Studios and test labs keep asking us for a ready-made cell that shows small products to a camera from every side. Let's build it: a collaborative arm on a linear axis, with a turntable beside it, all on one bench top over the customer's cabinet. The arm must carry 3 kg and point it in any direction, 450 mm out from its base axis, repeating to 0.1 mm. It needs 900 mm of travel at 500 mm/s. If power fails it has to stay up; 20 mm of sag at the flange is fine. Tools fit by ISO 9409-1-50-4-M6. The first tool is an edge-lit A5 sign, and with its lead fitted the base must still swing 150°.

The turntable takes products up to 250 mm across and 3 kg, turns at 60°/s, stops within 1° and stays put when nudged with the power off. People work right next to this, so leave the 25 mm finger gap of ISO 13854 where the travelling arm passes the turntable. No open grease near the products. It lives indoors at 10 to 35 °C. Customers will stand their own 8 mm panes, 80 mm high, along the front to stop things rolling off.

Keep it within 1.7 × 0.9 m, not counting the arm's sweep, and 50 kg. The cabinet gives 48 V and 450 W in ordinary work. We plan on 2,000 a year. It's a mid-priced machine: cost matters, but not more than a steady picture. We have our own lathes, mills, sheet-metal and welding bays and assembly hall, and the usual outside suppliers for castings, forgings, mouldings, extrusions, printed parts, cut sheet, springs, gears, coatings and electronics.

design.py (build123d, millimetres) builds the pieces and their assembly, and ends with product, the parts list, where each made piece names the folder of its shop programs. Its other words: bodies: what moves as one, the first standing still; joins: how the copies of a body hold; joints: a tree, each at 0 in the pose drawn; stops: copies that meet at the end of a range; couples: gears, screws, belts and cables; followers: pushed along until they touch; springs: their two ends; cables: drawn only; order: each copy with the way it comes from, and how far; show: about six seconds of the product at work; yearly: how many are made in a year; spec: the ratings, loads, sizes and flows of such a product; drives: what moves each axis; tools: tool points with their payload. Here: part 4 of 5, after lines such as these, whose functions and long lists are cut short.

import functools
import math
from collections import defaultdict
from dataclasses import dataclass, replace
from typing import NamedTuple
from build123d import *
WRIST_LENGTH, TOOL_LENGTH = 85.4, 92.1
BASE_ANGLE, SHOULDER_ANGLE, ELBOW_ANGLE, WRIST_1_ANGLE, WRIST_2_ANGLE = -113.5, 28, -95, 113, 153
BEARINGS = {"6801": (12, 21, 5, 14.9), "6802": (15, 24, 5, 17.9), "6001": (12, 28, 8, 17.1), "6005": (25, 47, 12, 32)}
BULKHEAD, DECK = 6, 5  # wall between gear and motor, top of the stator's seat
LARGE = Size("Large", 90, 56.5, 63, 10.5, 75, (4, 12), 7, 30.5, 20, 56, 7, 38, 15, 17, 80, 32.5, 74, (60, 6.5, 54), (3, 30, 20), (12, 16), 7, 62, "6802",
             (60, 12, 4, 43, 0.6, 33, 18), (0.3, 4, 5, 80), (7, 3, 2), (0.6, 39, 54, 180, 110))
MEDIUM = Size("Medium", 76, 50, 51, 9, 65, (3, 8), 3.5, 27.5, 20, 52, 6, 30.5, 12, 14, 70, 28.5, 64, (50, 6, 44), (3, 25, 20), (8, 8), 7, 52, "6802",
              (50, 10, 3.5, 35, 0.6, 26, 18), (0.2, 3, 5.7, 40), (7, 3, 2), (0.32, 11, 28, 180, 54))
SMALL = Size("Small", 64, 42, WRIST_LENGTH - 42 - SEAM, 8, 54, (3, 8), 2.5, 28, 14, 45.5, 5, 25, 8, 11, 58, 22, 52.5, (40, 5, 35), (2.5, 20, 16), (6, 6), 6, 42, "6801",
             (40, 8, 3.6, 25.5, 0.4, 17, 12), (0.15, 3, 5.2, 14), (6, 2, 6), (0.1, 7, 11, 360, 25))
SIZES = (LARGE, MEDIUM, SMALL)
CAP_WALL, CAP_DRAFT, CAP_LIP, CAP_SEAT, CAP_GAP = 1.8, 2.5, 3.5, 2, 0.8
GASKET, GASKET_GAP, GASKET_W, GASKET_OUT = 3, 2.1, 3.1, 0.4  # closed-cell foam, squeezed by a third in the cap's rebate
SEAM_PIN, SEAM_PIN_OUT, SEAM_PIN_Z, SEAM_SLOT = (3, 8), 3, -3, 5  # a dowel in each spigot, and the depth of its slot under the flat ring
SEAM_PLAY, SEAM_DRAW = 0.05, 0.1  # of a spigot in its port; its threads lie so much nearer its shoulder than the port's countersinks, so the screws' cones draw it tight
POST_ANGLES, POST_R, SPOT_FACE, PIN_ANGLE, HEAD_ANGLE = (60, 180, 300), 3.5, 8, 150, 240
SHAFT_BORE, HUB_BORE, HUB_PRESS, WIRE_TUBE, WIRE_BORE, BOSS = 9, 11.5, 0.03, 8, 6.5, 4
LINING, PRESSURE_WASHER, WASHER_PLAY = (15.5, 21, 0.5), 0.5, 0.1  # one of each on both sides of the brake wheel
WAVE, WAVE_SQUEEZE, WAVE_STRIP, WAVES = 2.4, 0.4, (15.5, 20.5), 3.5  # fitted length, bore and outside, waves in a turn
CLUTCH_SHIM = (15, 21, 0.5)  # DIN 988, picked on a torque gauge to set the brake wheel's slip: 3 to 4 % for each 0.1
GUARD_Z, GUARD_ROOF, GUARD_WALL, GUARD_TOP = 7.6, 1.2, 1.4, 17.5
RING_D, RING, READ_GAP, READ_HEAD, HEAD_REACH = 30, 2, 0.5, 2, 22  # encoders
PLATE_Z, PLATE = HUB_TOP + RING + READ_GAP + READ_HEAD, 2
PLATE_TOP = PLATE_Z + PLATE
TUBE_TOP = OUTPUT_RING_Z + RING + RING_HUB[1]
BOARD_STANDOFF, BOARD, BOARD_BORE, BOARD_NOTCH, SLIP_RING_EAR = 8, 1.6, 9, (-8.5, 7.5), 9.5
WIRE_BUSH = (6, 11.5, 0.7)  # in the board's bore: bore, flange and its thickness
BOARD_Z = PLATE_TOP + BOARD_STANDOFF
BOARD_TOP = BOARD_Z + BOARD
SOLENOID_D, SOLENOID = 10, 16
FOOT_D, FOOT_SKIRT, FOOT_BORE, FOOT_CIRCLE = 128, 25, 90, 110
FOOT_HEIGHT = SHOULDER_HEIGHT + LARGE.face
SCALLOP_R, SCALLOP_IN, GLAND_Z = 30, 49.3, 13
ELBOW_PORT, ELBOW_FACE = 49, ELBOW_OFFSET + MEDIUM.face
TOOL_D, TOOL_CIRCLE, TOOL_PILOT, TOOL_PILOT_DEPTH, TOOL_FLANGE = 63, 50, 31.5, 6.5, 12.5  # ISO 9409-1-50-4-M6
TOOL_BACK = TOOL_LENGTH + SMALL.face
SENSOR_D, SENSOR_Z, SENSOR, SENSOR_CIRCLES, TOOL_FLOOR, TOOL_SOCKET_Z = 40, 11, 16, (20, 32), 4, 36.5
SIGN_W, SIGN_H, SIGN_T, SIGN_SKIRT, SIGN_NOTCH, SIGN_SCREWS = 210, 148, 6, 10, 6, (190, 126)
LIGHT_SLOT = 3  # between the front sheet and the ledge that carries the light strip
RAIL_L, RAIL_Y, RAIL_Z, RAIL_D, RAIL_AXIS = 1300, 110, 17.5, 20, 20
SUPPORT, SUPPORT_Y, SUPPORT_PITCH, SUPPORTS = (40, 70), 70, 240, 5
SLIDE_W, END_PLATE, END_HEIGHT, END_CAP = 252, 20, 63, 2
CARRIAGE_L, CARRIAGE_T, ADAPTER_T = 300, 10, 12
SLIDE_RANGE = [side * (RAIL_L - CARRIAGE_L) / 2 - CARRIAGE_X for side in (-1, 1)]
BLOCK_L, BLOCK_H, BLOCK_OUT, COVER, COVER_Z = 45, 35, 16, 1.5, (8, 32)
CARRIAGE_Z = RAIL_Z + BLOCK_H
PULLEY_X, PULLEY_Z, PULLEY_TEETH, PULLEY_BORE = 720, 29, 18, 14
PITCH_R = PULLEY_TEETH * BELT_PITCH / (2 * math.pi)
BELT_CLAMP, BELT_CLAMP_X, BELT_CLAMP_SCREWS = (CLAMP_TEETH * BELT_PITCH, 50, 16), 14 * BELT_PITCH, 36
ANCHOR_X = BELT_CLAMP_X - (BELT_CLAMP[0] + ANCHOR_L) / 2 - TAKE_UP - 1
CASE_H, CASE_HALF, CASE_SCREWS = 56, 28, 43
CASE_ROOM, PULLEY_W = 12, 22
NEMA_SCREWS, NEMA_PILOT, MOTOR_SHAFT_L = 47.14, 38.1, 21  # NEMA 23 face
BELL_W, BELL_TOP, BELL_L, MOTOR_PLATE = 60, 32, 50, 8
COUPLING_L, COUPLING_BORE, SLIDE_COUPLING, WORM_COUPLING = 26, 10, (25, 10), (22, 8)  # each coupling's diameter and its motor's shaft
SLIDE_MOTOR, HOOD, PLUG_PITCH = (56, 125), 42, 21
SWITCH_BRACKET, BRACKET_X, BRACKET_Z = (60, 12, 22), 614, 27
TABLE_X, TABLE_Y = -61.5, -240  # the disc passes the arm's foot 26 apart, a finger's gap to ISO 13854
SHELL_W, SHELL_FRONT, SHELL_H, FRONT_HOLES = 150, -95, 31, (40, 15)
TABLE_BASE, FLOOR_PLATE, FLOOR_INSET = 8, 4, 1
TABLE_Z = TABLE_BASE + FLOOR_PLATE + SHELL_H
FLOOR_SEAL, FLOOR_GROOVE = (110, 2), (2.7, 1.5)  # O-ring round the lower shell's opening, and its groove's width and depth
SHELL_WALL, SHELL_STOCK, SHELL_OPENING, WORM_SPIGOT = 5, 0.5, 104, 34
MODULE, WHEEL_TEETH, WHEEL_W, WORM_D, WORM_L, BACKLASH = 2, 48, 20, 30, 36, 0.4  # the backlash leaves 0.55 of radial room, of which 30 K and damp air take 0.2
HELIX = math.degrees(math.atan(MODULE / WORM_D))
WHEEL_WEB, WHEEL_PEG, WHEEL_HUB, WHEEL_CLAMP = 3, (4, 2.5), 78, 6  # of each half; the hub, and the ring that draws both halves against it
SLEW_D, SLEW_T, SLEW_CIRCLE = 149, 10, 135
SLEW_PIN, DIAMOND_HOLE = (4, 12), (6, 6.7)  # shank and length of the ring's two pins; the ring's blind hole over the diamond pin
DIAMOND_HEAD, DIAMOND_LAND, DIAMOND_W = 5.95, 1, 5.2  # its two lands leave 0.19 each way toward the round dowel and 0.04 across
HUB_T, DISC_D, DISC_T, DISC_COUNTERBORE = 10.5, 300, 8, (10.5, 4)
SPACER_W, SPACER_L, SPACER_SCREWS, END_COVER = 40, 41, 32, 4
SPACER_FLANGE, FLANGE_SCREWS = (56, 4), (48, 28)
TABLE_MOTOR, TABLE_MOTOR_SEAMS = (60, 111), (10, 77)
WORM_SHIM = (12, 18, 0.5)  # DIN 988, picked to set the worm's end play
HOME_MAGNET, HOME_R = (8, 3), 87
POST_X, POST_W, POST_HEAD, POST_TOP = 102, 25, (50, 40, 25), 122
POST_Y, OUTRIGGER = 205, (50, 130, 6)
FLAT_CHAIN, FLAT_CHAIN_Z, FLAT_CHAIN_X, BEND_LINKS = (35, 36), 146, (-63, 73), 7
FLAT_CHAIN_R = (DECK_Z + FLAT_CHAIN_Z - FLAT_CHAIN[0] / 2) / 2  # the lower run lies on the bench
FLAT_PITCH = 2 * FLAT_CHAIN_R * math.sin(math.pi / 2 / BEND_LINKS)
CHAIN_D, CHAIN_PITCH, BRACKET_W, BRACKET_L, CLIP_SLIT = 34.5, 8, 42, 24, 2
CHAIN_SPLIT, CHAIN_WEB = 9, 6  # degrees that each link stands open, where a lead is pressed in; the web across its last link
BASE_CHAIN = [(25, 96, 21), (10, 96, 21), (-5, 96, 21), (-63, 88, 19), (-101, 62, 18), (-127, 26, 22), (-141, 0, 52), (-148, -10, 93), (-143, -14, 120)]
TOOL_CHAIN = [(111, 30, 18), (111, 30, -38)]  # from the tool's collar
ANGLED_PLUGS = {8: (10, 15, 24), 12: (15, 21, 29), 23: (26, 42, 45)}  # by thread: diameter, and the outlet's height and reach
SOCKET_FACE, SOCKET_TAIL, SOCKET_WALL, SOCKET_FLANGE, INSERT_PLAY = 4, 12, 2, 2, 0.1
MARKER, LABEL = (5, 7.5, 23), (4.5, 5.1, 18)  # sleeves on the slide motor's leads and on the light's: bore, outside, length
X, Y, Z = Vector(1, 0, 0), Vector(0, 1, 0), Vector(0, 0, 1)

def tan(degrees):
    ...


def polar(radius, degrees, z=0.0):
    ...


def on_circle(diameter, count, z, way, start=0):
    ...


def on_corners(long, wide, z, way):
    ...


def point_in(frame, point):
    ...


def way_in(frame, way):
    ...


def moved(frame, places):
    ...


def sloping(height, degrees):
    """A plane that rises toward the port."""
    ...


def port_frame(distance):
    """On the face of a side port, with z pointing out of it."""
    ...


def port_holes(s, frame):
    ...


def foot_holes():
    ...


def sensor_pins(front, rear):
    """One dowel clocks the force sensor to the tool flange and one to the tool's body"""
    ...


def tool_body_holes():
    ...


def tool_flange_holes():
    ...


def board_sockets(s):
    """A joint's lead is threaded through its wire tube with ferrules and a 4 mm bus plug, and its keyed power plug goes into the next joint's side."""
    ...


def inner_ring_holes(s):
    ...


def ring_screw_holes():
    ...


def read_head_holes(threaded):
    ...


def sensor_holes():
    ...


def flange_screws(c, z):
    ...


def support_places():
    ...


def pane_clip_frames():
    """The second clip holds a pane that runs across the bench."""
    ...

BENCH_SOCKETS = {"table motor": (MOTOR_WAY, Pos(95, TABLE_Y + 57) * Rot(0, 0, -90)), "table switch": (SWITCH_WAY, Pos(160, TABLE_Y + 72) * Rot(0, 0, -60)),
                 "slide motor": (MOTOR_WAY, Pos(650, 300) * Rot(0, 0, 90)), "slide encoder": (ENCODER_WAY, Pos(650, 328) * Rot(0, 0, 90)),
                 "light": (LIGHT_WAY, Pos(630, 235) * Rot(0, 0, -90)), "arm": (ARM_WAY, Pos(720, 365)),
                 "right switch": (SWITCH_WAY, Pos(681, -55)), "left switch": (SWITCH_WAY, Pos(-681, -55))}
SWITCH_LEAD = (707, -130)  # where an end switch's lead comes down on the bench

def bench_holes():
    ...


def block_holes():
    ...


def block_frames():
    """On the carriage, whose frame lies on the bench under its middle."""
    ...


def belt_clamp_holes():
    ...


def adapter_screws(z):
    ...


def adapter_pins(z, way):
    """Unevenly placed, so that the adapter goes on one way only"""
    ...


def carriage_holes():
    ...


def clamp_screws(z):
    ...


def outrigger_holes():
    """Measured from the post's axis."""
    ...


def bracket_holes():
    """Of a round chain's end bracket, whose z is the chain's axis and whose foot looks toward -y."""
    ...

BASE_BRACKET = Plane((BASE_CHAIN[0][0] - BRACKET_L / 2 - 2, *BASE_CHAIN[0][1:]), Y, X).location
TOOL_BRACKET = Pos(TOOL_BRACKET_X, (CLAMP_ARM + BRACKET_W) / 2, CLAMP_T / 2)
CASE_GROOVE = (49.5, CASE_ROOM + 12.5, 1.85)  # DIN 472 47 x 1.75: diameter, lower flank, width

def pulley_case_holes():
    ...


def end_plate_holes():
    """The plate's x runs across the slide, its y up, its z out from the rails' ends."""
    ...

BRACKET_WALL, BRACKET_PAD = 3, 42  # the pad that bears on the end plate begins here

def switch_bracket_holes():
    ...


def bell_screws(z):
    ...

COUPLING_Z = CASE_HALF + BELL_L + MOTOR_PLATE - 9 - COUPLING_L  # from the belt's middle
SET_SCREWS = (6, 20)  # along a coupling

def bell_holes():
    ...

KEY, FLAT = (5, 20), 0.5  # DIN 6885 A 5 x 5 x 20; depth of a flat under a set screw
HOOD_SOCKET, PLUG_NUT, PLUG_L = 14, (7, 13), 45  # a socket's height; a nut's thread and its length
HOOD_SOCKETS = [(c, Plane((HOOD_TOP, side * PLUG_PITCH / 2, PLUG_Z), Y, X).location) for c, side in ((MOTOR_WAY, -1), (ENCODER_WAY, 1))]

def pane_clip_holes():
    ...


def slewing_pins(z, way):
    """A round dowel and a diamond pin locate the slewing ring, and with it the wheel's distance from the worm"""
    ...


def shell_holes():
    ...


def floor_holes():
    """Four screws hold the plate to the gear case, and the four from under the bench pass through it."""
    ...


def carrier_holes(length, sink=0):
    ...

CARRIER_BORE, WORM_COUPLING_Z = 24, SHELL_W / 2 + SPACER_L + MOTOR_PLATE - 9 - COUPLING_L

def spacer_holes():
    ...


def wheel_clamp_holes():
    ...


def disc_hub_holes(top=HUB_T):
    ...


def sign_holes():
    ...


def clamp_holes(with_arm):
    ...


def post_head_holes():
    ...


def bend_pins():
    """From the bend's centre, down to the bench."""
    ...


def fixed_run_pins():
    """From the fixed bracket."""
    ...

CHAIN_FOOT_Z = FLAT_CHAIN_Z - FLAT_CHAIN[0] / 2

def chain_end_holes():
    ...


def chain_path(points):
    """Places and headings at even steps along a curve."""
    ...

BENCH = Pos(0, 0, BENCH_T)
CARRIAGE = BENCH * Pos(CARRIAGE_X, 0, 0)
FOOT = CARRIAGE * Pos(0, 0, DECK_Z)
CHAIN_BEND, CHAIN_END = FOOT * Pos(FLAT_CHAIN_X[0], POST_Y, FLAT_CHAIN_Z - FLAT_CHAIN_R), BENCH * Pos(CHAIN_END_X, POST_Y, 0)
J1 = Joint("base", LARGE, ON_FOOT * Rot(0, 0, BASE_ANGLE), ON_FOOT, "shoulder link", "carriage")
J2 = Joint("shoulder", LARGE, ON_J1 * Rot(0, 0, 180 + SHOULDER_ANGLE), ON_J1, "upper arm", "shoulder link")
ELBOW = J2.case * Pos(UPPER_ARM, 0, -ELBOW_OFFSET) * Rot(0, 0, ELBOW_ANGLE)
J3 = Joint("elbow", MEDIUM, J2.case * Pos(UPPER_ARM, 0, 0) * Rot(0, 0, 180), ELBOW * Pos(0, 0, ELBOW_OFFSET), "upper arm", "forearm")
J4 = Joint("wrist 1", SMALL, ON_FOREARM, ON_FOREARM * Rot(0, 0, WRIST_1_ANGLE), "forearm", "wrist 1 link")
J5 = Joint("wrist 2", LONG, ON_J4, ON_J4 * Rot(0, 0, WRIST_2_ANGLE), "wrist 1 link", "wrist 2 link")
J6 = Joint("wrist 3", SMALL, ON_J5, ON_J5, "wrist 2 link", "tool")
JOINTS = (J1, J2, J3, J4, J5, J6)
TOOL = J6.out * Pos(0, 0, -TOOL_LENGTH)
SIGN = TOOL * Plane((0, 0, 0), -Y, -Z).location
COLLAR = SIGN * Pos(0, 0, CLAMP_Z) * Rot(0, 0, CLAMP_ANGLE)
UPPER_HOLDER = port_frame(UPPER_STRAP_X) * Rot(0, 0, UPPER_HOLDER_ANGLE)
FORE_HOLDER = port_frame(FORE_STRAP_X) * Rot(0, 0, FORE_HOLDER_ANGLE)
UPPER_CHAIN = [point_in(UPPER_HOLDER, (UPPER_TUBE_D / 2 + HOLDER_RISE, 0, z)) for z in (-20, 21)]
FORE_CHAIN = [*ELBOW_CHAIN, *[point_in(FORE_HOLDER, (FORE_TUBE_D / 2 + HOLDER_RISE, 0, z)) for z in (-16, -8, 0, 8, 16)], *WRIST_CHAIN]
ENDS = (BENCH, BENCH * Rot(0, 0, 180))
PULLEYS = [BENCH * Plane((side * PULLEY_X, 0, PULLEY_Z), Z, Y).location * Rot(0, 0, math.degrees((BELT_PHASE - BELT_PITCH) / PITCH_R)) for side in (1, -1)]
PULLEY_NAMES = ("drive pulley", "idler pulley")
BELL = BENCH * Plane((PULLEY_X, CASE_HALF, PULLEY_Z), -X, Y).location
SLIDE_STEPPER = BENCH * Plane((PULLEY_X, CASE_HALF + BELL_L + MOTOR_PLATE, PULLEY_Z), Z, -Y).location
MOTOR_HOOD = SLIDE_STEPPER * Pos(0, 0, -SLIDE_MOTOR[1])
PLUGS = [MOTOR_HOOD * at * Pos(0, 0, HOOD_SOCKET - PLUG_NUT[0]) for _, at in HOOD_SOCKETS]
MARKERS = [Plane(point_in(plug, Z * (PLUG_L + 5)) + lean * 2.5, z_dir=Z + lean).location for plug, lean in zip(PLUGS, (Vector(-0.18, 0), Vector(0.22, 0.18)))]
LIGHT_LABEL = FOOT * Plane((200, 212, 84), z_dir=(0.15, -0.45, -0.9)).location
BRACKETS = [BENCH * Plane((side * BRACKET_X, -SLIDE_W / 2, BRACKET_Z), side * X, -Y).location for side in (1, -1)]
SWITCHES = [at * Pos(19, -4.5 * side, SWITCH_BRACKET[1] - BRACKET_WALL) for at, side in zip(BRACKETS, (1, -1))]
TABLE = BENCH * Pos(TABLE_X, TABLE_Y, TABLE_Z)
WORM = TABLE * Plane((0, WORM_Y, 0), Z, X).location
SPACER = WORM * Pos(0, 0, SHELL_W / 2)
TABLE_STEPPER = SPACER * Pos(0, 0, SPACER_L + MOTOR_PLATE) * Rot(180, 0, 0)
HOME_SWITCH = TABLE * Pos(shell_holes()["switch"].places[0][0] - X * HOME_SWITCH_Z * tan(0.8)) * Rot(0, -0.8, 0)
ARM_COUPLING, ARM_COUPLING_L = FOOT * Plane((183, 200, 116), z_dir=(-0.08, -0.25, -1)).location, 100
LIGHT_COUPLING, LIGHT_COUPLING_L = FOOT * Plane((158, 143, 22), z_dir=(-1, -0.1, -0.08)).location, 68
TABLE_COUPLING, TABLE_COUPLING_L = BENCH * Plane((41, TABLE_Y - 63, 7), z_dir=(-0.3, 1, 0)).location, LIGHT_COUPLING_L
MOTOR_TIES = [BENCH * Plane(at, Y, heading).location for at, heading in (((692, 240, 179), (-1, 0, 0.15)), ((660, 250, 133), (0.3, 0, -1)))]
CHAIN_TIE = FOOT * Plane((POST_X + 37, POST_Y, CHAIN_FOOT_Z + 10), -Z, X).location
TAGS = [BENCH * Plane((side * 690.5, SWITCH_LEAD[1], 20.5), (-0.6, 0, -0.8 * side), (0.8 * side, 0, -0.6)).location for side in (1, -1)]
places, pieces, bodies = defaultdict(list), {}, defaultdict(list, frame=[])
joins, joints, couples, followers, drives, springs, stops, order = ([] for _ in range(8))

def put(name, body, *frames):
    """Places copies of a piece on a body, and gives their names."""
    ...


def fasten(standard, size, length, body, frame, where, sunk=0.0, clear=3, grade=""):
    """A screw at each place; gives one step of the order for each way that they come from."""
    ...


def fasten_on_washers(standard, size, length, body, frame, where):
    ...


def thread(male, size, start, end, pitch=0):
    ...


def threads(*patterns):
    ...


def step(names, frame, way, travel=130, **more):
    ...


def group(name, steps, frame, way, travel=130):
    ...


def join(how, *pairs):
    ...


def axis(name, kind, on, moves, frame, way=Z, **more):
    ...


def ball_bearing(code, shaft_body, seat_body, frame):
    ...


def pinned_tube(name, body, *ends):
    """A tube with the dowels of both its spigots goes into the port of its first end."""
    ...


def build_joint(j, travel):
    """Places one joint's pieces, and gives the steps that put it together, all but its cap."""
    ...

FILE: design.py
def close_seam(s, body, port):
    """Six radial screws, whose cones draw the shoulder on to the port's face, and the flat ring over them."""
    return [*fasten("DIN965", *s.seam_screw, body, port, port_holes(s, Pos(0, 0, SEAM_DRAW)).places, 0.2), {"put": put(s.name + " flat ring", body, port), "in_place": "opened"}]


def close_cap(j):
    s = j.size
    gasket = put(s.name + " gasket", j.case_body, j.case * sloping(s.rim + GASKET_GAP / 2, s.slope).offset(-GASKET / 2).location)
    screws = [(polar(s.posts, a, BOARD_TOP + s.standoff + CAP_SEAT), -Z) for a in POST_ANGLES]
    return [step(gasket, j.case, Z, 45), step(put(s.name + " cap", j.case_body, j.case), j.case, Z, 45), *fasten("ISO7380", 3, 6, j.case_body, j.case, screws, clear=25)]


def build_bench():
    clips = pane_clip_frames()
    order.extend([{"put": put("Bench top", "frame", BENCH)},
                  step(put("Pane clip", "frame", *[BENCH * f for f in clips]), BENCH, Z),
                  *fasten("ISO10642", 4, 25, "frame", BENCH, bench_holes()["clips"].places, 0.22)])
    for c, at in BENCH_SOCKETS.values():
        socket = put(c.name + " socket", "frame", BENCH * at)
        order.extend([step(socket, BENCH, Z), step(put("Wood screw 3x12", "frame", *[BENCH * at * Pos(p) for p, _ in flange_screws(c, SOCKET_FLANGE)]), BENCH, Z)])
    for f in clips:
        order.append(step(put("Nylon screw", "frame", *[BENCH * f * Plane(at, X, -way).location for at, way in pane_clip_holes()["pane"].places]), f, -Y, 12))


def build_slide():
    """The slide is built aside, and then screwed down on its supports."""
    underside = CARRIAGE * Pos(0, 0, CARRIAGE_Z)
    plate = put("Carriage plate", "carriage", underside)
    steps = [{"put": plate}]
    for f in (CARRIAGE * f for f in block_frames()):
        block, liner = put("Bearing block", "carriage", f), put("Floating liner" if f.position.Y > 0 else "Liner", "carriage", f)
        cover = put("Block cover", "carriage", f * Plane((0, BLOCK_OUT, sum(COVER_Z) / 2), -X, -Y).location)
        join("snap", (cover, block))
        steps += [step(block, f, -Z), step(liner, f, X, 50), step(cover, f, X, 50)]
    belt_ends = [underside * Rot(0, 0, turn) for turn in (0, 180)]
    steps += [step(put("Belt anchor", "carriage", *[end * Pos(ANCHOR_X, 0, 0) for end in belt_ends]), underside, -Z),
              *fasten("ISO10642", 6, 25, "carriage", underside, carriage_holes()["blocks"].places + carriage_holes()["anchors"].places, 0.18)]
    slide = [*steps, step(put("Rail", "frame", *[end * Pos(0, RAIL_Y, RAIL_Z) for end in ENDS]), BENCH, X, 520)]
    adjusters = [Plane(at, z_dir=-way).location for f in block_frames() for at, way in moved(CARRIAGE * f, block_holes()["liner"].places)]
    slide.append(step(put("Set screw M5x8", "carriage", *adjusters), BENCH, -Z, 15))  # set on a feeler gauge, and held by their locking patches

    pulleys, end_plates = [], []
    for end, pulley_at, name in zip(ENDS, PULLEYS, PULLEY_NAMES):
        plate_at = end * Plane((RAIL_L / 2, 0, 0), Y, X).location
        sides = [end * Plane((PULLEY_X, 0, PULLEY_Z), X, side * Y).location for side in (1, -1)]
        halves, pulley = put("Pulley case", "frame", *sides), put("Pulley", name, pulley_at)
        dowels = put("Dowel 4x12", "frame", *[sides[0] * Pos(at - Z * 6) for at, _ in pulley_case_holes()["dowels"].places])
        join("press", (dowels, halves[:1]))
        steps = [{"put": halves[:1]}, step(dowels, sides[0], -Z), step(halves[1:], sides[1], Z)]
        for k, side in enumerate(sides):
            inner, outer = ball_bearing("6005", name, "frame", side * Pos(0, 0, CASE_ROOM + 0.5))
            join("press", (inner, pulley))
            clip = put("Bore circlip", "frame", side * Pos(0, 0, CASE_GROOVE[1]))
            join("snap", (clip, [halves[k]]))
            steps += [step(inner + outer, side, Z), step(clip, side, Z)] + [step(pulley, side, -Z)] * (k == 0)
        end_plates += put("End plate", "frame", plate_at)
        steps += [step(end_plates[-1:], plate_at, -Z), *fasten("ISO4762", 6, 25, "frame", plate_at, end_plate_holes()["case"].places, 7)]
        slide.extend([*group(name, steps, end, X), *fasten("ISO4762", 8, 25, "frame", plate_at, end_plate_holes()["rails"].places, 9)])
        axis(name, "hinge", "frame", name, pulley_at)
        pulleys += pulley
    belt = put("Belt", "frame", BENCH * Pos(0, 0, PULLEY_Z) * Plane.XZ.location)
    slide.append({"put": belt, "in_place": "threaded"})
    for end, pulley, name in zip(belt_ends, pulleys, PULLEY_NAMES):
        at = end * Pos(BELT_CLAMP_X, 0, 0)
        clamp = put("Belt clamp", "carriage", at)
        couples.append({"follows": name, "drive": "slide", "ratio": math.degrees(1 / PITCH_R), "between": [pulley, *clamp], "belt": belt[0]})
        slide.extend([{"put": clamp, "path": [[0, 0, -8], [0, 40, 0], list(way_in(at, X * 100)), [0, 0, 60]]}, *fasten("ISO4762", 5, 60, "carriage", at, belt_clamp_holes()["draw"].places)])
    slide.extend(fasten_on_washers("ISO4762", 6, 25, "carriage", underside, clamp_screws(CARRIAGE_T)))

    for side, bracket, switch in zip((1, -1), BRACKETS, SWITCHES):
        front, back = [BENCH * Plane((side * (RAIL_L + END_PLATE) / 2, y * (SLIDE_W / 2 - END_CAP), 0), -y * X, y * Y).location for y in (-1, 1)]
        slide.extend([step(put("End cap", "frame", back), back, Z, 30), *fasten("ISO7380", 3, 10, "frame", back, [(Vector(0, BRACKET_Z + up, END_CAP), -Z) for up in (-4.5, 4.5)]),
                      step(put("End cap", "frame", front), front, Z), step(put("Switch bracket", "frame", bracket), front, Z),
                      *fasten("ISO4762", 3, 16, "frame", bracket, switch_bracket_holes()["plate"].places, 4),
                      step(put("End switch", "frame", switch), BENCH, Z), *fasten("ISO7380", 3, 8, "frame", switch, [(Z * BRACKET_WALL, -Z)])])

    drive = PULLEYS[0]
    shaft, coupling_at = put("Drive shaft", "drive pulley", drive), drive * Pos(0, 0, COUPLING_Z)
    key = put("Key", "drive pulley", drive * Plane((PULLEY_BORE / 2 - 3, 0, 0), Z, X).location)
    set_screws = couple_up("drive pulley", coupling_at, SLIDE_COUPLING[1])
    motor, gearhead = put("Slide stepper", "frame", SLIDE_STEPPER), put("Slide stepper gearhead", "frame", SLIDE_STEPPER)
    rotor = put("Slide stepper shaft", "drive pulley", drive * Pos(0, 0, CASE_HALF + BELL_L + MOTOR_PLATE) * Rot(180, 0, 0))
    hood = put("Slide stepper hood", "frame", MOTOR_HOOD)
    slide.extend([*group("drive shaft", [{"put": shaft}, step(key, drive, X), step(put("Slide coupling", "drive pulley", coupling_at), drive, Z), step(set_screws[:1], drive, X)], drive, Z),
                  step(put("Coupling housing", "frame", BELL), BELL, Z), *fasten("ISO4762", 4, 35, "frame", BELL, bell_holes()["case"].places, bell_holes()["case"].counter[1]),
                  step(put("Slide motor plate", "frame", BELL * Pos(0, 0, BELL_L)), BELL, Z), *fasten("ISO4762", 4, 12, "frame", BELL, bell_screws(BELL_L + MOTOR_PLATE), 4.5),
                  step(gearhead + motor + rotor + hood, BELL, Z), *fasten("ISO4762", 4, 14, "frame", SLIDE_STEPPER, on_corners(NEMA_SCREWS, NEMA_SCREWS, -MOTOR_PLATE, Z), clear=SLIDE_MOTOR[1] + HOOD),
                  step(set_screws[1:], drive, X)])
    for (c, _), at in zip(HOOD_SOCKETS, PLUGS):
        slide.append(step(put(c.name + " plug nut", "frame", at) + put(c.name + " plug grip", "frame", at), at, Z))
    order.extend([step(put("Rail support", "frame", *[end * Pos(x, SUPPORT_Y, 0) for end in ENDS for x in support_places()]), BENCH, Z),
                  *group("slide", slide, BENCH, Z), *fasten("ISO10642", 6, 40, "frame", BENCH, bench_holes()["rails"].places, 0.48),
                  *[step(put(c.name + " plug", "frame", BENCH * at), BENCH, Z) for c, at in BENCH_SOCKETS.values()]])

    axis("slide", "slide", "frame", "carriage", CARRIAGE * Pos(0, 0, RAIL_Z + RAIL_AXIS), X, range=SLIDE_RANGE)
    stops.extend({"joint": "slide", "at": end, "between": [plate[0], stop]} for end, stop in zip(SLIDE_RANGE[::-1], end_plates))
    # the motor's 1.4 N m at 625 rpm and 1.7 N m when slow, through the gearhead (95 %), on the pulley's radius; liners, belt and 1 m/s2 ask 120 N at most
    drives.append({"joint": "slide", "by": gearhead + rotor, "rated": 170, "peak": 210, "speed": 500, "brake": False})


def couple_up(body, frame, shaft):
    """A coupling's two set screws, each on its shaft's flat."""
    flats = (COUPLING_BORE / 2 - FLAT, shaft / 2 - FLAT)
    return put("Set screw M4x6", body, *[frame * Plane((flat + 6, 0, z), z_dir=X).location for flat, z in zip(flats, SET_SCREWS)])


def build_turntable():
    top, under, cover_at = TABLE * Pos(0, 0, SHELL_H), TABLE * Rot(0, 180, 0), WORM * Pos(0, 0, -SHELL_W / 2) * Rot(180, 0, 0)
    holes, plate_at, coupling_at = shell_holes(), SPACER * Pos(0, 0, SPACER_L), WORM * Pos(0, 0, WORM_COUPLING_Z)
    wheel, worm = put("Worm wheel", "table", TABLE, TABLE * Rot(180, 0, 0)), put("Worm", "worm", WORM)
    clamp_at, floor_at = TABLE * Pos(0, 0, -WHEEL_WEB - WHEEL_CLAMP), TABLE * Pos(0, 0, -SHELL_H - FLOOR_PLATE)
    floor = [{"put": put("Floor plate", "frame", floor_at)}, step(put("Floor seal", "frame", floor_at * Pos(0, 0, FLOOR_PLATE - FLOOR_GROOVE[1] / 2)), TABLE, Z)]
    nipples = [half * Plane(at + way * 0.05, z_dir=-way).location for half in (TABLE, under) for at, way in holes["nipple"].places]
    bearings = [ball_bearing("6001", "worm", "frame", at * Pos(0, 0, -BEARINGS["6001"][2])) for at in (SPACER, cover_at)]
    shim = put("Worm shim", "worm", WORM * Pos(0, 0, BEARINGS["6001"][2] - SHELL_W / 2))
    spacer, cover = put("Motor spacer", "frame", SPACER), put("Worm cover", "frame", cover_at)
    motor, rotor = put("Table stepper", "frame", TABLE_STEPPER), put("Table stepper shaft", "worm", TABLE_STEPPER)
    set_screws, shell = couple_up("worm", coupling_at, WORM_COUPLING[1]), put("Gear shell", "frame", TABLE)
    round_at, diamond_at = [at for at, _ in slewing_pins(-SHELL_WALL, Z)]
    dowels = put("Dowel 4x12", "frame", top * Pos(round_at)) + put("Diamond pin", "frame", top * Plane(diamond_at, round_at - diamond_at, Z).location)
    join("press", (bearings[0][0] + bearings[1][0], worm), (dowels, shell))
    steps = [{"put": shell}, step(dowels, TABLE, Z), step(put("Slewing outer ring", "frame", top) + put("Slewing inner ring", "table", top), TABLE, Z),
             *fasten("ISO7380", 5, 20, "frame", top, on_circle(SLEW_CIRCLE, 8, SLEW_T, -Z)),
             step(put("Wheel hub", "table", TABLE), TABLE, -Z), step(wheel[:1], TABLE, -Z), step(wheel[1:], TABLE, -Z), step(put("Wheel clamp ring", "table", clamp_at), TABLE, -Z),
             *fasten("ISO4762", 5, 50, "table", clamp_at, wheel_clamp_holes().places),
             {"group": "worm", "steps": [{"put": worm}, step(sum(bearings[0], []), WORM, Z), step(shim, WORM, -Z), step(sum(bearings[1], []), WORM, -Z),
                                         step(put("Coupling", "worm", coupling_at), WORM, Z), step(set_screws[:1], WORM, X)]},
             {"put": ["@worm"], "path": [[0, -MODULE, 0], [-WHEEL_W / 2 * tan(HELIX), -3.2, -WHEEL_W / 2], [0, 0, -50]]},  # up past the rim and into the throat, which is then packed with PTFE grease
             *group("motor spacer", [{"put": spacer}, step(put("Table motor plate", "frame", plate_at), WORM, Z),
                                     *fasten("ISO4762", 4, 10, "frame", plate_at, on_corners(*FLANGE_SCREWS, -SPACER_FLANGE[1], Z), clear=SPACER_L)], WORM, Z),
             step(cover, WORM, -Z), step(put("Gear shell", "frame", under), TABLE, -Z),
             *fasten("ISO4762", 4, 35, "frame", TABLE, holes["ties"].places, 5), *fasten("ISO4762", 4, 35, "frame", under, holes["ties"].places, 5),
             *group("gear case floor", floor, TABLE, -Z), *fasten("ISO10642", 5, 12, "frame", floor_at, floor_holes()["case"].places, 0.1),
             *[step(put("Grease nipple", "frame", at), at, Z, 20) for at in nipples],
             *fasten("ISO10642", 3, 10, "frame", cover_at, carrier_holes(END_COVER).places, 0.04),
             *fasten("ISO4762", 3, 50, "frame", SPACER, spacer_holes()["ties"].places, clear=2 * MOTOR_PLATE), step(motor + rotor, WORM, Z),
             *fasten("ISO4762", 4, 14, "frame", TABLE_STEPPER, on_corners(NEMA_SCREWS, NEMA_SCREWS, -MOTOR_PLATE, Z), clear=TABLE_MOTOR[1]), step(set_screws[1:], WORM, X),
             step(put("Home switch", "frame", HOME_SWITCH), TABLE, X), *fasten("ISO7380", 3, 6, "frame", TABLE, holes["switch"].places, -1.35)]
    hub_at = top * Pos(0, 0, SLEW_T + 1)
    disc, magnet = put("Disc", "table", hub_at * Pos(0, 0, HUB_T)), put("Home magnet", "table", hub_at * Pos(0, HOME_R, HUB_T))
    join("glue", (magnet, disc))
    order.extend([step(put("Table base", "frame", BENCH * Pos(TABLE_X, TABLE_Y, 0)) + put("Stepper lead coupling", "frame", TABLE_COUPLING), BENCH, Z), *group("turntable", steps, BENCH, Z),
                  *fasten("ISO10642", 5, 35, "frame", BENCH, bench_holes()["table"].places, 0.2),
                  step(put("Disc hub", "table", hub_at), TABLE, Z), *group("disc", [{"put": disc}, step(magnet, TABLE, -Z)], TABLE, Z),
                  *fasten_on_washers("ISO7380", 5, 25, "table", hub_at, disc_hub_holes(HUB_T + DISC_T - DISC_COUNTERBORE[1]).places)])
    join("rests", (["Stepper lead coupling-1"], ["Bench top-1"]))
    axis("turntable", "hinge", "frame", "table", top)
    axis("worm", "hinge", "frame", "worm", WORM)
    couples.append({"follows": "worm", "drive": "turntable", "ratio": -WHEEL_TEETH, "between": worm + wheel[:1]})
    drives.append({"joint": "turntable", "by": motor + rotor, "rated": 25, "peak": 50, "speed": 60, "brake": False})  # greased, the peak takes 2.4 N m at the worm, which locks itself


def build_arm():
    adapter = put("Adapter plate", "carriage", FOOT)
    dowels = put("Dowel 5x16", "carriage", *[FOOT * Pos(at - Z * 10) for at, _ in foot_holes()["dowels"].places])
    locators = put("Dowel 5x16", "carriage", *[FOOT * Pos(at - Z * 9) for at, _ in adapter_pins(-ADAPTER_T, Z)])
    join("press", (dowels, adapter), (locators, ["Carriage plate-1"]))
    gland = put("Cable gland", "carriage", FOOT * Plane((FOOT_D / 2, 0, GLAND_Z), Y, X).location)
    order.extend([step(locators, FOOT, Z), step(adapter, FOOT, Z), *fasten("ISO4762", 6, 14, "carriage", FOOT, adapter_screws(0), 6.5), step(dowels, FOOT, Z),
                  step(put("Foot", "carriage", FOOT), FOOT, Z), *fasten("ISO4762", 6, 30, "carriage", FOOT, foot_holes()["bolts"].places, 6.5), step(gland, FOOT, X, 30)])

    # The ranges are the bare arm's own; each drive is released with the narrower limits that the round chain allows.
    def turns(now):
        return [-360 - now, 360 - now]

    def port(j):
        return j.case * port_frame(j.size.port)

    elbow_port, tool_port = ELBOW * port_frame(ELBOW_PORT), TOOL * Pos(0, 0, TOOL_BACK)
    sensor = put("Force sensor", "tool", TOOL * Pos(0, 0, SENSOR_Z))
    pins = put("Dowel 3x8", "tool", *[TOOL * Pos(at - Z * SEAM_PIN[1] / 2) for at in sensor_pins(SENSOR_Z, SENSOR_Z + SENSOR)])
    body, flange = put("Tool body", "tool", TOOL), put("Tool flange", "tool", TOOL)
    join("press", (pins[:1], flange), (pins[1:], body))
    tool = [{"put": body}, step(pins[1:], TOOL, Z), step(sensor, TOOL, -Z), *fasten("ISO4762", 3, 10, "tool", TOOL, tool_body_holes()["sensor"].places),
            *group("dowelled flange", [{"put": flange}, step(pins[:1], TOOL, -Z)], TOOL, -Z),
            *fasten("ISO10642", 3, 8, "tool", TOOL, tool_flange_holes()["sensor"].places, 0.04),
            step(put("Tool socket", "tool", TOOL * Plane((-TOOL_D / 2, 0, TOOL_SOCKET_Z), z_dir=-X).location), TOOL, -X)]
    order.extend([*group(J1.name, build_joint(J1, turns(BASE_ANGLE)), FOOT, Z), *close_seam(LARGE, "carriage", FOOT * Pos(0, 0, FOOT_HEIGHT)),
                  *group(J2.name, build_joint(J2, turns(SHOULDER_ANGLE - 90)), port(J1), Z), *close_seam(LARGE, J1.case_body, port(J1)),
                  *pinned_tube("Upper tube", "upper arm", (LARGE, port(J2)), (MEDIUM, port(J3))), *close_seam(LARGE, "upper arm", port(J2)),
                  *group(J3.name, build_joint(J3, [-ELBOW_FOLD - ELBOW_ANGLE, ELBOW_FOLD - ELBOW_ANGLE]), port(J2), Z), *close_seam(MEDIUM, "upper arm", port(J3)),
                  step(put("Elbow", "forearm", ELBOW), ELBOW, -Z), *close_seam(MEDIUM, "forearm", ELBOW * Pos(0, 0, ELBOW_FACE)),
                  *pinned_tube("Forearm tube", "forearm", (SMALL, elbow_port), (SMALL, port(J4))), *close_seam(SMALL, "forearm", elbow_port)])
    for j, travel in ((J4, turns(WRIST_1_ANGLE)), (J5, turns(WRIST_2_ANGLE - 180)), (J6, None)):
        order.extend([*group(j.name, build_joint(j, travel), port(j), -Z), *close_seam(SMALL, j.case_body, port(j))])
    order.extend([*group("tool flange", tool, TOOL, -Z), *close_seam(SMALL, "tool", tool_port)])
    for j in JOINTS:
        order.extend(close_cap(j))


def build_display():
    behind = COLLAR * Rot(0, 0, 180)
    arm, strap = put("Collar with arm", "tool", COLLAR), put("Collar half", "tool", behind)
    join("clamp", (arm + strap, ["Tool body-1"]))
    ledge_at = SIGN * Pos(0, -SIGN_H / 2 - LIGHT_SLOT, SIGN_T)
    back, ledge, strip = put("Display back", "tool", SIGN), put("Light ledge", "tool", ledge_at), put("Light strip", "tool", ledge_at * Pos(0, 0, 0.5))
    join("glue", (ledge, back), (strip, ledge))
    corners = on_corners(*SIGN_SCREWS, 2 * SIGN_T, -Z)
    order.extend([step(arm, COLLAR, X), step(strap, behind, X, 35), *fasten("ISO4762", 4, 16, "tool", behind, clamp_holes(False)[0].places),
                  step(back, SIGN, Z), *fasten("ISO10642", 6, 16, "tool", SIGN, sign_holes().places, 0.08),  # to 0.7 N m only, which the plastic bears
                  *group("light", [{"put": ledge}, step(strip, SIGN, Y)], SIGN, Z),
                  step(put("Display front", "tool", SIGN * Pos(0, 0, SIGN_T)), SIGN, Z), *fasten_on_washers("ISO7380", 4, 20, "tool", SIGN, corners),
                  step(put("Nut M4", "tool", *[SIGN * Pos(at.X, at.Y, -3.2) for at, _ in corners]), SIGN, -Z, 8)])

def build_chains():
    post_at = FOOT * Pos(POST_X, POST_Y, 0)
    head_at = post_at * Pos(0, 0, POST_TOP - POST_HEAD[2])
    post = [{"put": put("Outrigger", "carriage", post_at)}, step(put("Post", "carriage", post_at * Pos(0, 0, OUTRIGGER[2])), FOOT, Z),
            *fasten("ISO10642", 6, 16, "carriage", post_at, outrigger_holes()["post"].places, 0.08),
            step(put("Post head", "carriage", head_at), FOOT, Z), *fasten("ISO4762", 6, 25, "carriage", head_at, post_head_holes()["post"].places, 11)]
    order.extend([*group("post", post, FOOT, Z), *fasten("ISO10642", 6, 16, "carriage", post_at, outrigger_holes()["adapter"].places, 0.08),
                  step(put("Flat chain", "carriage", FOOT * Pos(0, POST_Y, 0)), FOOT, Y),
                  *fasten("ISO7380", 4, 20, "carriage", head_at * Pos(0, 0, CHAIN_FOOT_Z + 4 - POST_TOP), post_head_holes()["chain"].places),
                  step(put("Flat chain end", "frame", CHAIN_END) + put("Flat chain fixed run", "frame", CHAIN_END), BENCH, Z),
                  step(put("Wood screw 4x20", "frame", *[CHAIN_END * Pos(at) for at, _ in chain_end_holes().places]), BENCH, Z),
                  step(put("Flat chain bend", "chain bend", CHAIN_BEND), BENCH, Y)])
    axis("chain bend", "slide", "frame", "chain bend", CHAIN_BEND * Pos(0, 0, -FLAT_CHAIN_R), X, range=[end / 2 for end in SLIDE_RANGE])
    couples.append({"follows": "chain bend", "drive": "slide", "ratio": 0.5, "between": ["Flat chain bend-1", "Flat chain-1"], "cable": True})  # the chain keeps its length
    grips = {}
    for body, at in (("carriage", FOOT * BASE_BRACKET), ("tool", COLLAR * TOOL_BRACKET)):
        grips[body] = put("Chain bracket", body, at)
        order.extend([step(grips[body], at, Y, 40), *fasten("ISO4762", 4, 12, body, at, bracket_holes().places)])
    for name, body, at in (("Upper", "upper arm", J2.case * UPPER_HOLDER), ("Forearm", "forearm", ELBOW * FORE_HOLDER)):
        grips[body], strap = put(name + " chain holder", body, at), put(name + " strap", body, at)
        join("tie", (strap, grips[body] + [name + " tube-1"]))
        order.extend([step(grips[body], at, X, 40), {"put": strap, "in_place": "wound"}])
    for name, body, at in (("Base", "carriage", FOOT), ("Upper", "upper arm", J2.case), ("Forearm", "forearm", ELBOW), ("Tool", "tool", COLLAR)):
        chain = put(name + " round chain", body, at)
        join("clamp", (grips[body], chain))
        order.append({"put": chain, "in_place": "threaded"})
    order.extend([step(put("Arm cable coupling", "arm coupling", ARM_COUPLING) + put("Lead coupling", "light coupling", LIGHT_COUPLING), BENCH, Z),
                  {"put": put("Cable tie", "frame", *MOTOR_TIES) + put("Long cable tie", "carriage", CHAIN_TIE) + put("Cable tag", "frame", *TAGS), "in_place": "tied"},
                  {"put": put("Marker sleeve", "frame", *MARKERS) + put("Label sleeve", "carriage", LIGHT_LABEL), "in_place": "threaded"}])
    join("tie", (["Long cable tie-1"], ["Flat chain-1"]))  # it holds the arm's cable to the bracket's comb
    for body, at in (("arm coupling", ARM_COUPLING * Pos(0, 0, ARM_COUPLING_L / 2)), ("light coupling", LIGHT_COUPLING * Pos(0, 0, LIGHT_COUPLING_L / 2))):
        axis(body, "hinge", "carriage", body, at, slack=True)


GEAR_RATIO = 101  # 202 teeth on the circular spline, 200 on the flexspline
ELBOW_FOLD = 160  # the drive turns 360 degrees each way; the range ends where the forearm meets the shoulder
build_bench()
build_slide()
build_arm()
build_turntable()
build_display()
build_chains()


# ================================================================ cables
def way(body, frame, *stops):
    """Points of a cable, each with its heading."""
    return [[body, list(point_in(frame, at)), list(way_in(frame, Vector(heading).normalized()))] for at, heading in stops]


def back(points):
    return [[body, at, [-v for v in heading]] for body, at, heading in points[::-1]]


def cable(d, finish, *runs):
    return {"d": d, "finish": finish, "through": [point for run in runs for point in run]}


def arch(j, start, socket, d, pin=0.0, z=BOARD_TOP):
    """From above start, over the board and down into an upright plug, in bends of three diameters."""
    at = board_sockets(j.size)[socket]
    level = max(z, BOARD_TOP + at.high)
    a, b = Vector(*start, level), Vector(at.x, at.y, level) + polar(pin * at.pitch, at.angle)
    heading, radius = (b - a).normalized(), 3 * d
    tops = [a + (heading + Z) * radius] + [b + (Z - heading) * radius] * ((b - a).length > 2 * radius + 1)
    return way(j.case_body, j.case, (a, Z), *[(top, heading) for top in tops], (b, -Z), ((b.X, b.Y, BOARD_TOP), -Z))


def lying_in(j, socket, pin):
    """Into a plug or terminal whose mouth looks toward the port."""
    at = board_sockets(j.size)[socket]
    y = at.y + pin * at.pitch
    return way(j.case_body, j.case, ((at.x + at.reach, y, BOARD_TOP + at.high), -X), ((at.x - 1, y, BOARD_TOP + 1), (-at.reach, 0, -1.5 * at.high)))


WIRES = [("red plastic", "power", 0.5, 0), ("black plastic", "power", -0.5, 2.1), ("white plastic", "bus", 0, -2.1)]  # colour, socket, pin, place in the bundle
TRUNK_WIRE, WIRE = 2, 1.6  # over thin ETFE: 1.5 mm2 as far as the elbow, 0.75 mm2 and the bus pair beyond
PHASE_WIRES = {"Large": 1.6, "Medium": 1.2, "Small": 1}


def down_tube(j, kind, pin, lane):
    """From the board through the wire tube to the output flange."""
    at = polar(1.4, 240 * pin)
    top = lying_in(j, "tube power", pin) if kind == "power" else arch(j, (at.X, at.Y), "tube bus", WIRE)
    return back(top) + way(j.case_body, j.case, ((at.X, at.Y, TUBE_TOP), -Z)) + way(j.out_body, j.out, ((0, lane, j.size.face - BOSS), -Z))


def up_port(j, kind, pin, lane):
    """From the side port through the window to the board."""
    s = j.size
    rise = way(j.case_body, j.case, ((s.r + 2, lane, 5.5), (-0.5, 0, 0.85)), ((s.r - 2.2, lane, 12.5), (-0.4, 0, 0.9)), ((s.wire_x + 2 * pin, lane, BOARD_Z), Z))
    if kind == "bus":
        return rise + arch(j, (s.wire_x, lane), "side bus", WIRE)
    return rise + way(j.case_body, j.case, ((s.wire_x + 2 * pin - 2, lane + 5.5, BOARD_Z + 6), (-0.5, 1, 0))) + lying_in(j, "side power", pin)


def along_tube(j, lane):
    return way(j.case_body, j.case, ((j.size.port + 5, lane, 0), -X))


def joint_leads(j):
    s, d, leads = j.size, PHASE_WIRES[j.size.name], []
    for k, colour in enumerate(("yellow plastic", "green plastic", "blue plastic")):
        y = -4 - 1.7 * k
        x, z, radius = math.sqrt(s.winding_r**2 - y**2), (DECK + GUARD_Z) / 2, 3.5 * d
        bend = [((s.wire_x - radius * (1 - p.Y), y, z + radius * (1 - p.X)), (p.X, 0, p.Y)) for p in (polar(1, a) for a in (0, 45, 90))]
        under_guard = way(j.case_body, j.case, ((x, y, z), X), *bend, ((s.wire_x, y, BOARD_Z), Z))
        leads.append(cable(d, colour, under_guard, arch(j, (s.wire_x, y), "motor", d, k - 1)))
    coil = polar(s.pin_r - 3, PIN_ANGLE)
    leads.append(cable(1, "brown plastic", arch(j, (coil.X, coil.Y), "brake", 1, z=PLATE_TOP + SOLENOID)))  # the coil's two cores are drawn as one lead
    heads = Rot(0, 0, HEAD_ANGLE)  # each read head has one sheathed lead for supply and data
    for socket, z, y in (("motor encoder", PLATE_Z - READ_HEAD / 2, -0.8), ("output encoder", PLATE_TOP + READ_HEAD / 2, 0.8)):
        rise = point_in(heads, (HEAD_REACH + 4, y, 0))
        leads.append(cable(1, "grey plastic", way(j.case_body, j.case * heads, ((HEAD_REACH, y, z), X), ((HEAD_REACH + 4, y, z + 4), Z)), arch(j, (rise.X, rise.Y), socket, 1)))
    return leads


def arm_wires():
    wires = []
    for colour, *wire in WIRES:
        kind, pin, lane = wire
        bend = way("forearm", ELBOW, ((0, lane, ELBOW_FACE - 10), -Z), ((ELBOW_PORT - 10, lane, 0), X))
        trunk, ring = TRUNK_WIRE if kind == "power" else WIRE, polar(1.5, 240 * pin, BOARD_TOP + 5)
        wires += [cable(trunk, colour, *run) for run in (
            (down_tube(J1, *wire), way("carriage", FOOT, ((0, lane, GLAND_Z + 30), -Z), ((30, lane, GLAND_Z), X), ((FOOT_BORE / 2 - 5, lane, GLAND_Z), X))),
            (down_tube(J2, *wire), up_port(J1, *wire)),
            (back(along_tube(J2, lane) + up_port(J2, *wire)), along_tube(J3, lane), up_port(J3, *wire)))]
        wires += [cable(WIRE, colour, *run) for run in (
            (down_tube(J3, *wire), bend, along_tube(J4, lane), up_port(J4, *wire)),
            (down_tube(J4, *wire), up_port(J5, *wire)),
            (down_tube(J5, *wire), up_port(J6, *wire)))]
        wires += [cable(1, colour, way(J6.case_body, J6.case, (ring, Z)), arch(J6, (ring.X, ring.Y), "tool" if kind == "power" else "tube bus", 1, pin)),
                  cable(1, colour, way("tool", J6.out, ((0, lane, TUBE_TOP - 5), -Z), ((0, lane, SENSOR_Z + SENSOR - TOOL_LENGTH), -Z)))]
    floor = SENSOR_Z + SENSOR
    return wires + [cable(2, "grey plastic", way("tool", TOOL, ((-4, 0, floor), Z), ((floor - 4 - TOOL_SOCKET_Z, 0, TOOL_SOCKET_Z), -X), ((6 - TOOL_D / 2, 0, TOOL_SOCKET_Z), -X)))]


def into_bench(name):
    """Into the outlet of the plug on that socket."""
    c, at = BENCH_SOCKETS[name]
    _, high, reach = ANGLED_PLUGS[c.thread]
    return way("frame", BENCH * at, ((0, -reach, high), Y))


def through(body, sleeve, length):
    return way(body, sleeve, ((0, 0, 0), Z), ((0, 0, length), Z))


def outer_cables():
    runs = [way(body, frame, *chain_path(points)) for body, frame, points in
            (("carriage", FOOT, BASE_CHAIN), ("upper arm", J2.case, UPPER_CHAIN), ("forearm", ELBOW, FORE_CHAIN), ("tool", COLLAR, TOOL_CHAIN))]
    runs[3] = back(runs[3])
    loops = [[], way("upper arm", J2.case, ((202, 31, -100), (0.6, 0, -0.8)), ((248, 26, -166), (0.9, -0.3, -0.3))), []]
    # the round chain's three free spans, which follow the joints, are drawn smooth
    spans = [cable(CHAIN_D - 4, "black plastic", a[-1:], loop, b[:1]) for a, loop, b in zip(runs, loops, runs[1:])]
    inside = [point for run, loop in zip(runs, loops) for point in run[:-2:3] + run[-1:] + loop] + runs[3][:1]
    inside += way("tool", COLLAR, (Vector(TOOL_CHAIN[0]) + Y * (CHAIN_WEB + 0.5), Z))

    def flat_chain(y):
        """From the fixed bracket along the bench, round the bend and up to the post."""
        arc = [(((p := polar(FLAT_CHAIN_R - 1, a)).X, y, p.Y), (p.Y, 0, -p.X)) for a in range(270, 89, -45)]
        return way("frame", CHAIN_END, ((0, y, FLAT_CHAIN[0] / 2), -X)) + way("chain bend", CHAIN_BEND, *arc) + way("carriage", CHAIN_TIE, ((0, 1.6 * y, 0), Z))

    def ends(body, frame, length):
        """The two cables of a coupling meet in its middle."""
        return way(body, frame, ((0, 0, 0), Z), ((0, 0, length / 2), Z)), way(body, frame, ((0, 0, length / 2), Z), ((0, 0, length), Z))

    arm_in, arm_out = ends("arm coupling", ARM_COUPLING, ARM_COUPLING_L)
    light_in, light_out = ends("light coupling", LIGHT_COUPLING, LIGHT_COUPLING_L)
    table_in, table_out = ends("frame", TABLE_COUPLING, TABLE_COUPLING_L)
    w, h, last = SIGN_W / 2, SIGN_H / 2, fixed_run_pins()[-1]
    first, second = (Vector(x, 0, z) for x, z in bend_pins()[:2])
    cables = spans + [
        # the links that pass from the flat chain's lower run to its upper one as the bend rolls are drawn smooth
        cable(FLAT_CHAIN[0] - 8, "#2c2c2e plastic", way("frame", CHAIN_END, ((last[0], 0, last[1]), -X)), way("chain bend", CHAIN_BEND, ((0, 0, -FLAT_CHAIN_R), -X))),
        cable(FLAT_CHAIN[0] - 8, "#2c2c2e plastic", way("carriage", FOOT, ((FLAT_CHAIN_X[1] - FLAT_PITCH / 2, POST_Y, FLAT_CHAIN_Z), -X)),
              way("chain bend", CHAIN_BEND, ((first + second) / 2, second - first))),
        cable(12, "#3f7fc8 plastic", back(way("frame", BENCH, ((556, POST_Y, FLAT_CHAIN[0] / 2), X), ((617, 186, 23), (1, -0.1, 0.3)), ((666, 201, 62), (0.65, 0.55, 0.5)),
                                              ((702, 260, 69), (0.45, 0.77, -0.45))) + into_bench("arm")), flat_chain(0), arm_in),
        cable(9, "dark grey plastic", arm_out, way("carriage", FOOT, ((180, 110, 8), (0, -1, 0.3)), ((140, 10, GLAND_Z), (-0.8, -0.6, 0)), ((FOOT_D / 2 + 20, 0, GLAND_Z), -X), ((FOOT_BORE / 2 - 5, 0, GLAND_Z), -X))),
        cable(4.5, "dark grey plastic", back(into_bench("light")), way("frame", BENCH, ((556, POST_Y + 9, FLAT_CHAIN[0] / 2), -X)), flat_chain(9),
              way("carriage", FOOT, ((190, 221, 112), (0.45, -0.1, -0.9))), through("carriage", LIGHT_LABEL, LABEL[2]), light_in),
        cable(4.5, "dark grey plastic", light_out, inside, way("tool", SIGN, ((29, 106, 8), (-1, -0.2, 0)), ((-7, 86, 4), -Y), ((12, h - 2.5, SIGN_T / 2), X)))]
    for colour, z in (("brown plastic", 4.6), ("#3f7fc8 plastic", 2.9)):  # the light strip's two cores
        out = z - 3.7
        cables.append(cable(1.4, colour, way("tool", SIGN, ((12, h - 2.5 + out, z), X), ((w - 10, h - 2.5 + out, z), X), ((w - 2 + out, h - 10, z), -Y), ((w - 2 + out, 6 - h, z), -Y),
                                             ((w + 3, -h - 1, z + 2), (0.2, -0.3, 1)), ((w - 5, 0.8 - h - LIGHT_SLOT, z + 5), -X))))
    for plug, marker, socket, y in zip(PLUGS, MARKERS, ("slide motor", "slide encoder"), (0, 5)):
        cables.append(cable(5, "dark grey plastic", way("frame", plug, ((0, 0, PLUG_L), Z)), through("frame", marker, MARKER[2]),
                            *[way("frame", tie, ((y, 0, -3), Z), ((y, 0, 3), Z)) for tie in MOTOR_TIES],
                            way("frame", BENCH, ((698, 281 + 3 * y, 84), (0.45, 0.5, -0.75)), ((704, 298 + 4 * y, 45), (-0.1, 0.2, -1))), into_bench(socket)))
    for switch, bracket, tag, socket, side in zip(SWITCHES, BRACKETS, TAGS, ("right switch", "left switch"), (1, -1)):
        x, y = SWITCH_LEAD
        lying = way("frame", BENCH, ((side * x, y + 2, 5), (0.7 * side, 0.4, -0.6)), ((side * (x - 6), y + 22, 2), (-0.8 * side, 0.6, 0)))
        cables.append(cable(2.3, "dark grey plastic", way("frame", switch, ((12, 0, -4), X)), way("frame", bracket, ((BRACKET_PAD, 0, 4.5), X), ((SWITCH_BRACKET[0], 0, 4.5), X)),
                            way("frame", tag, ((0, 0, -9), Z), ((0, 0, 9), Z)), lying, into_bench(socket)))
    return cables + [
        cable(4, "black plastic", way("frame", BENCH, ((80, TABLE_Y - 73, TABLE_Z - TABLE_MOTOR[0] / 2), (-1, -0.4, -0.6))), table_in),
        cable(4, "black plastic", table_out, way("frame", BENCH, ((32, TABLE_Y + 44, 19), (0.7, 0.7, 0.2))), into_bench("table motor")),
        cable(2.5, "black plastic", way("frame", HOME_SWITCH, ((20, 0, 22), X)), way("frame", BENCH, ((96, TABLE_Y + 22, 68), (1, 0.5, -0.4)), ((120, TABLE_Y + 45, 38), (0.3, 0.4, -1))),
              into_bench("table switch"))]


# ================================================================ the list of pieces
def made(name, material, finish, **more):
    pieces[name] = {"folder": name.lower().replace(" ", "_"), "material": material, "finish": finish, **more}


def bought(name, what, material, finish, grams, **more):
    pieces[name] = {"bought": what, "material": material, "finish": finish, "grams": grams, **more}


GREY, BLUE, BRIGHT, BLACK, DYED = "#8b8c8f paint", "#a9cfe0 plastic", "aluminium", "#26262a paint", "#26262a anodised aluminium"
WROUGHT, EXTRUDED, DIE_CAST, GRAVITY_CAST = "aluminium 6061-T6", "aluminium 6063-T6", "aluminium A380", "aluminium A356"
# grams of flexspline, circular spline, wave generator, outer ring, inner ring, stator, winding, magnet ring and wave spring
CATALOGUE_GRAMS = {LARGE: (65, 65, 55, 290, 205, 82, 70, 65, 1.7), MEDIUM: (50, 45, 35, 230, 135, 50, 43, 41, 0.9), SMALL: (33, 23, 20, 110, 70, 30, 30, 22, 0.7)}
for s in SIZES:
    grams = iter(CATALOGUE_GRAMS[s])
    reducer = f"strain wave reducer, hat type with crossed roller bearing, size {s.gear}, 101 to 1, peak {s.rating[2]} N m, momentary {s.rating[4]} N m"
    motor = f"frameless torque motor {s.motor[0]} x {s.motor[1]}, bore {s.motor[5]}, {s.rating[0]} N m, 48 V"
    for part in ("flexspline", "circular spline", "wave generator", "roller bearing outer ring"):
        bought(f"{s.name} {part}", reducer, "alloy steel", "bright steel", next(grams))
    bought(s.name + " roller bearing inner ring", reducer, "bearing steel", "bright steel", next(grams), threads=threads(inner_ring_holes(s)))
    for part, material, finish in (("stator", "laminated silicon steel", "steel"), ("winding", "copper, potted", "copper"), ("magnet ring", "steel ring with neodymium magnets", "nickel")):
        bought(f"{s.name} {part}", motor, material, finish, next(grams))
    thick, turns, free, newtons = s.clutch
    bought(s.name + " wave spring", f"crest-to-crest wave spring {WAVE_STRIP[0]} x {WAVE_STRIP[1]} x {thick}, {turns} turns, free length {free}, {newtons} N at {WAVE} mm", "spring steel", "bright steel",
           next(grams), flexible=True)
    bought(s.name + " rotary seal", f"O-ring {s.gear_d - 3} x 1.5, NBR", "rubber NBR", "black rubber", 0.5)
    for part, material, finish in (("housing", GRAVITY_CAST, GREY), ("cap", "PC-ABS", BLUE), ("gasket", "foam", "black rubber"), ("flat ring", "rubber NBR", "black rubber"),
                                   ("wear ring", "PTFE", "light grey plastic"), ("output flange", "aluminium 7075-T6", BRIGHT), ("input shaft", "alloy steel 42CrMo4", "steel"),
                                   ("wire tube", "stainless steel 304", "stainless steel"), ("rotor hub", "free-cutting steel 11SMnPb30", "steel"),
                                   ("brake wheel", "spring steel", "steel"), ("wire guard", "PA6-GF30", "black plastic"), ("mounting plate", "aluminium 5052-H32", BRIGHT), ("drive board", "FR4", "green")):
        made(f"{s.name} {part}", material, finish)
for name in ("Long small housing", "Elbow"):
    made(name, GRAVITY_CAST, GREY)
for name in ("Foot", "Upper tube", "Forearm tube", "Tool body", "Tool flange", "End plate", "Outrigger", "Post head"):
    made(name, WROUGHT, BRIGHT)
for name in ("Rail support", "Adapter plate", "Pulley case", "Coupling housing", "Slide motor plate", "Table motor plate", "Worm cover", "Disc hub", "Floor plate"):
    made(name, WROUGHT, DYED)
for name in ("Rail", "Bearing block", "Belt anchor", "Post"):
    made(name, EXTRUDED, BRIGHT)
made("Belt clamp", EXTRUDED, BRIGHT, threads=threads(belt_clamp_holes()["carriage"]))
for name in ("Switch bracket", "Collar with arm", "Collar half", "End cap", "Block cover"):
    made(name, "acetal (POM)", "black plastic")
made("Carriage plate", WROUGHT, "#4a2a3c anodised aluminium")
made("Motor spacer", WROUGHT, "#34364a anodised aluminium")
made("Gear shell", DIE_CAST, BLACK)
made("Pulley", WROUGHT, BRIGHT)
made("Brake pin", "alloy steel 42CrMo4", "steel")
made("Brake spring", "spring steel", "steel")
made("Pressure washer", "spring steel", "steel")
made("Slip ring tube", "stainless steel 304", "stainless steel")
made("Drive shaft", "steel C45", "steel")
made("Worm", "steel C45", "steel")
made("Worm wheel", "acetal (POM)", "#e6dfb8 plastic")
for name in ("Wheel hub", "Wheel clamp ring"):
    made(name, "aluminium 6061-T6", "aluminium")
made("Pane clip", "acetal (POM)", "white plastic")
made("Bench top", "plywood", "#c9ccce paint")
made("Table base", "acrylic", "clear")
made("Display front", "acrylic", "clear")
made("Display back", "PC", "#a08fa8 clear")
made("Light ledge", "PC", "#a08fa8 clear")
made("Disc", "PC", "#a08fa8 clear")
for code in BEARINGS:
    for ring in ("inner", "outer"):
        pieces[f"Bearing {code} {ring} ring"] = {"bought": f"BEARING {code}"}
for name, standard in (("Wood screw 3x12", "WOOD"), ("Wood screw 4x20", "WOOD"), ("Nut M4", "ISO4032"), ("Washer M4", "ISO7089"), ("Washer M5", "ISO7089"), ("Washer M6", "ISO7089"),
                       ("Set screw M2x3", "ISO4026"), ("Set screw M4x6", "ISO4026"), ("Set screw M5x8", "ISO4026"),
                       ("Dowel 3x8", "ISO2338"), ("Dowel 4x12", "ISO2338"), ("Dowel 5x16", "ISO2338")):
    pieces[name] = {"bought": f"{standard} {name.split()[-1]}"}
pieces["Home magnet"] = {"bought": "MAGNET {}x{}".format(*HOME_MAGNET)}
pieces["Floor seal"] = {"bought": "ORING {}x{}".format(*FLOOR_SEAL)}
for length in (8, 12, 15):
    bought(f"Standoff M3x{length}", f"male-female hexagon standoff M3 x {length} + 6, 5.5 across flats, brass", "brass", "nickel", round(0.22 * length, 1),
           threads=[thread(True, 3, (0, 0, -0.75), (0, 0, -6)), thread(False, 3, (0, 0, length), (0, 0, length - 6))])
bought("Diamond pin", f"diamond locating pin, shank {SLEW_PIN[0]} m6 x {SHELL_WALL}, head {DIAMOND_HEAD}, {SLEW_PIN[1]} long, hardened and ground", "steel", "bright steel", 1.5)
bought("Worm shim", "shim ring DIN 988 {} x {} x {}".format(*WORM_SHIM), "steel", "bright steel", 0.55)
bought("Grease nipple", "flush grease nipple M6, DIN 3405 A", "steel", "zinc steel", 1.9, threads=[thread(True, 6, (0, 0, 0), (0, 0, -5.5))])
bought("Clutch shim", "shim ring {} x {} x {}, steel, DIN 988".format(*CLUTCH_SHIM), "steel", "bright steel", 0.67)
bought("Brake lining", "dry friction lining ring {} x {} x {}, resin-bonded, friction 0.35 to 0.45 on steel".format(*LINING), "bakelite", "brown plastic", 0.12)
bought("Wire bush", f"flanged insulating bush {WIRE_BUSH[0]} x {BOARD_BORE} x {BOARD}, with rounded mouths", "PA6", "white plastic", 0.12)
bought("Hub circlip", "shaft circlip DIN 471 15 x 1, groove 14.3 x 1.1", "spring steel", "blackened spring steel", 0.72, flexible=True)
bought("Bore circlip", "bore circlip DIN 472 47 x 1.75, groove 49.5 x 1.85", "spring steel", "blackened spring steel", 6.1, flexible=True)
SOLENOID_NAME = "tubular push solenoid 10 x 16, conical pole, 6 V, 1.2 W, stroke 2.5, starts with 0.5 N on a pulse of twice its voltage, holds 2 N"
SLIP_RING_NAME = "capsule slip ring 9 mm, 4 ways, 48 V, 2 A"
bought("Brake solenoid", SOLENOID_NAME, "steel and copper", "zinc steel", 7, threads=[thread(True, 6, (0, 0, 0), (0, 0, -PLATE), 0.5)])
bought("Solenoid plunger", SOLENOID_NAME, "steel", "steel", 1.6)
bought("Slip ring case", SLIP_RING_NAME, "ABS", "black plastic", 1.5, threads=[thread(False, 2, (SLIP_RING_EAR, 0, 0), (SLIP_RING_EAR, 0, 3))])
bought("Slip ring rotor", SLIP_RING_NAME, "brass", "brass", 1)
MOTOR_ENCODER, OUTPUT_ENCODER = "magnetic encoder ring 30 and read head, incremental, 5 V, with 3.3 V signals", "magnetic encoder ring 30 on a hub and read head, absolute 19 bit, 5 V, with 3.3 V signals"
bought("Motor encoder ring", MOTOR_ENCODER, "steel", "blackened steel", 7)
bought("Motor read head", MOTOR_ENCODER, "epoxy laminate", "brown plastic", 0.8, threads=threads(read_head_holes(True)))
bought("Output encoder ring", OUTPUT_ENCODER, "steel", "blackened steel", 11, threads=threads(ring_screw_holes()))
bought("Output read head", OUTPUT_ENCODER, "epoxy laminate", "brown plastic", 0.8)
for ring, grams in (("inner", 0.4), ("outer", 0.8)):
    bought(f"Tube bearing {ring} ring", "flanged ball bearing MF128ZZ, 8 x 12 x 3.5", "bearing steel", "bright steel", grams)
bought("Force sensor", "six-axis force and torque sensor 40 x 16 with tool interface, sealed, 48 V", "aluminium", "aluminium", 55, threads=threads(*sensor_holes()))
bought("Tool socket", "panel socket M8, 8 pins, 30 V, 1.5 A", "brass", "nickel", 4, threads=[thread(True, 8, (0, 0, 0), (0, 0, -6), 1)])
bought("Cable gland", "cable gland M16 x 1.5 for 9 mm cable", "PA6", "black plastic", 7, threads=[thread(True, 16, (0, 0, 0), (0, 0, -8), 1.5)])
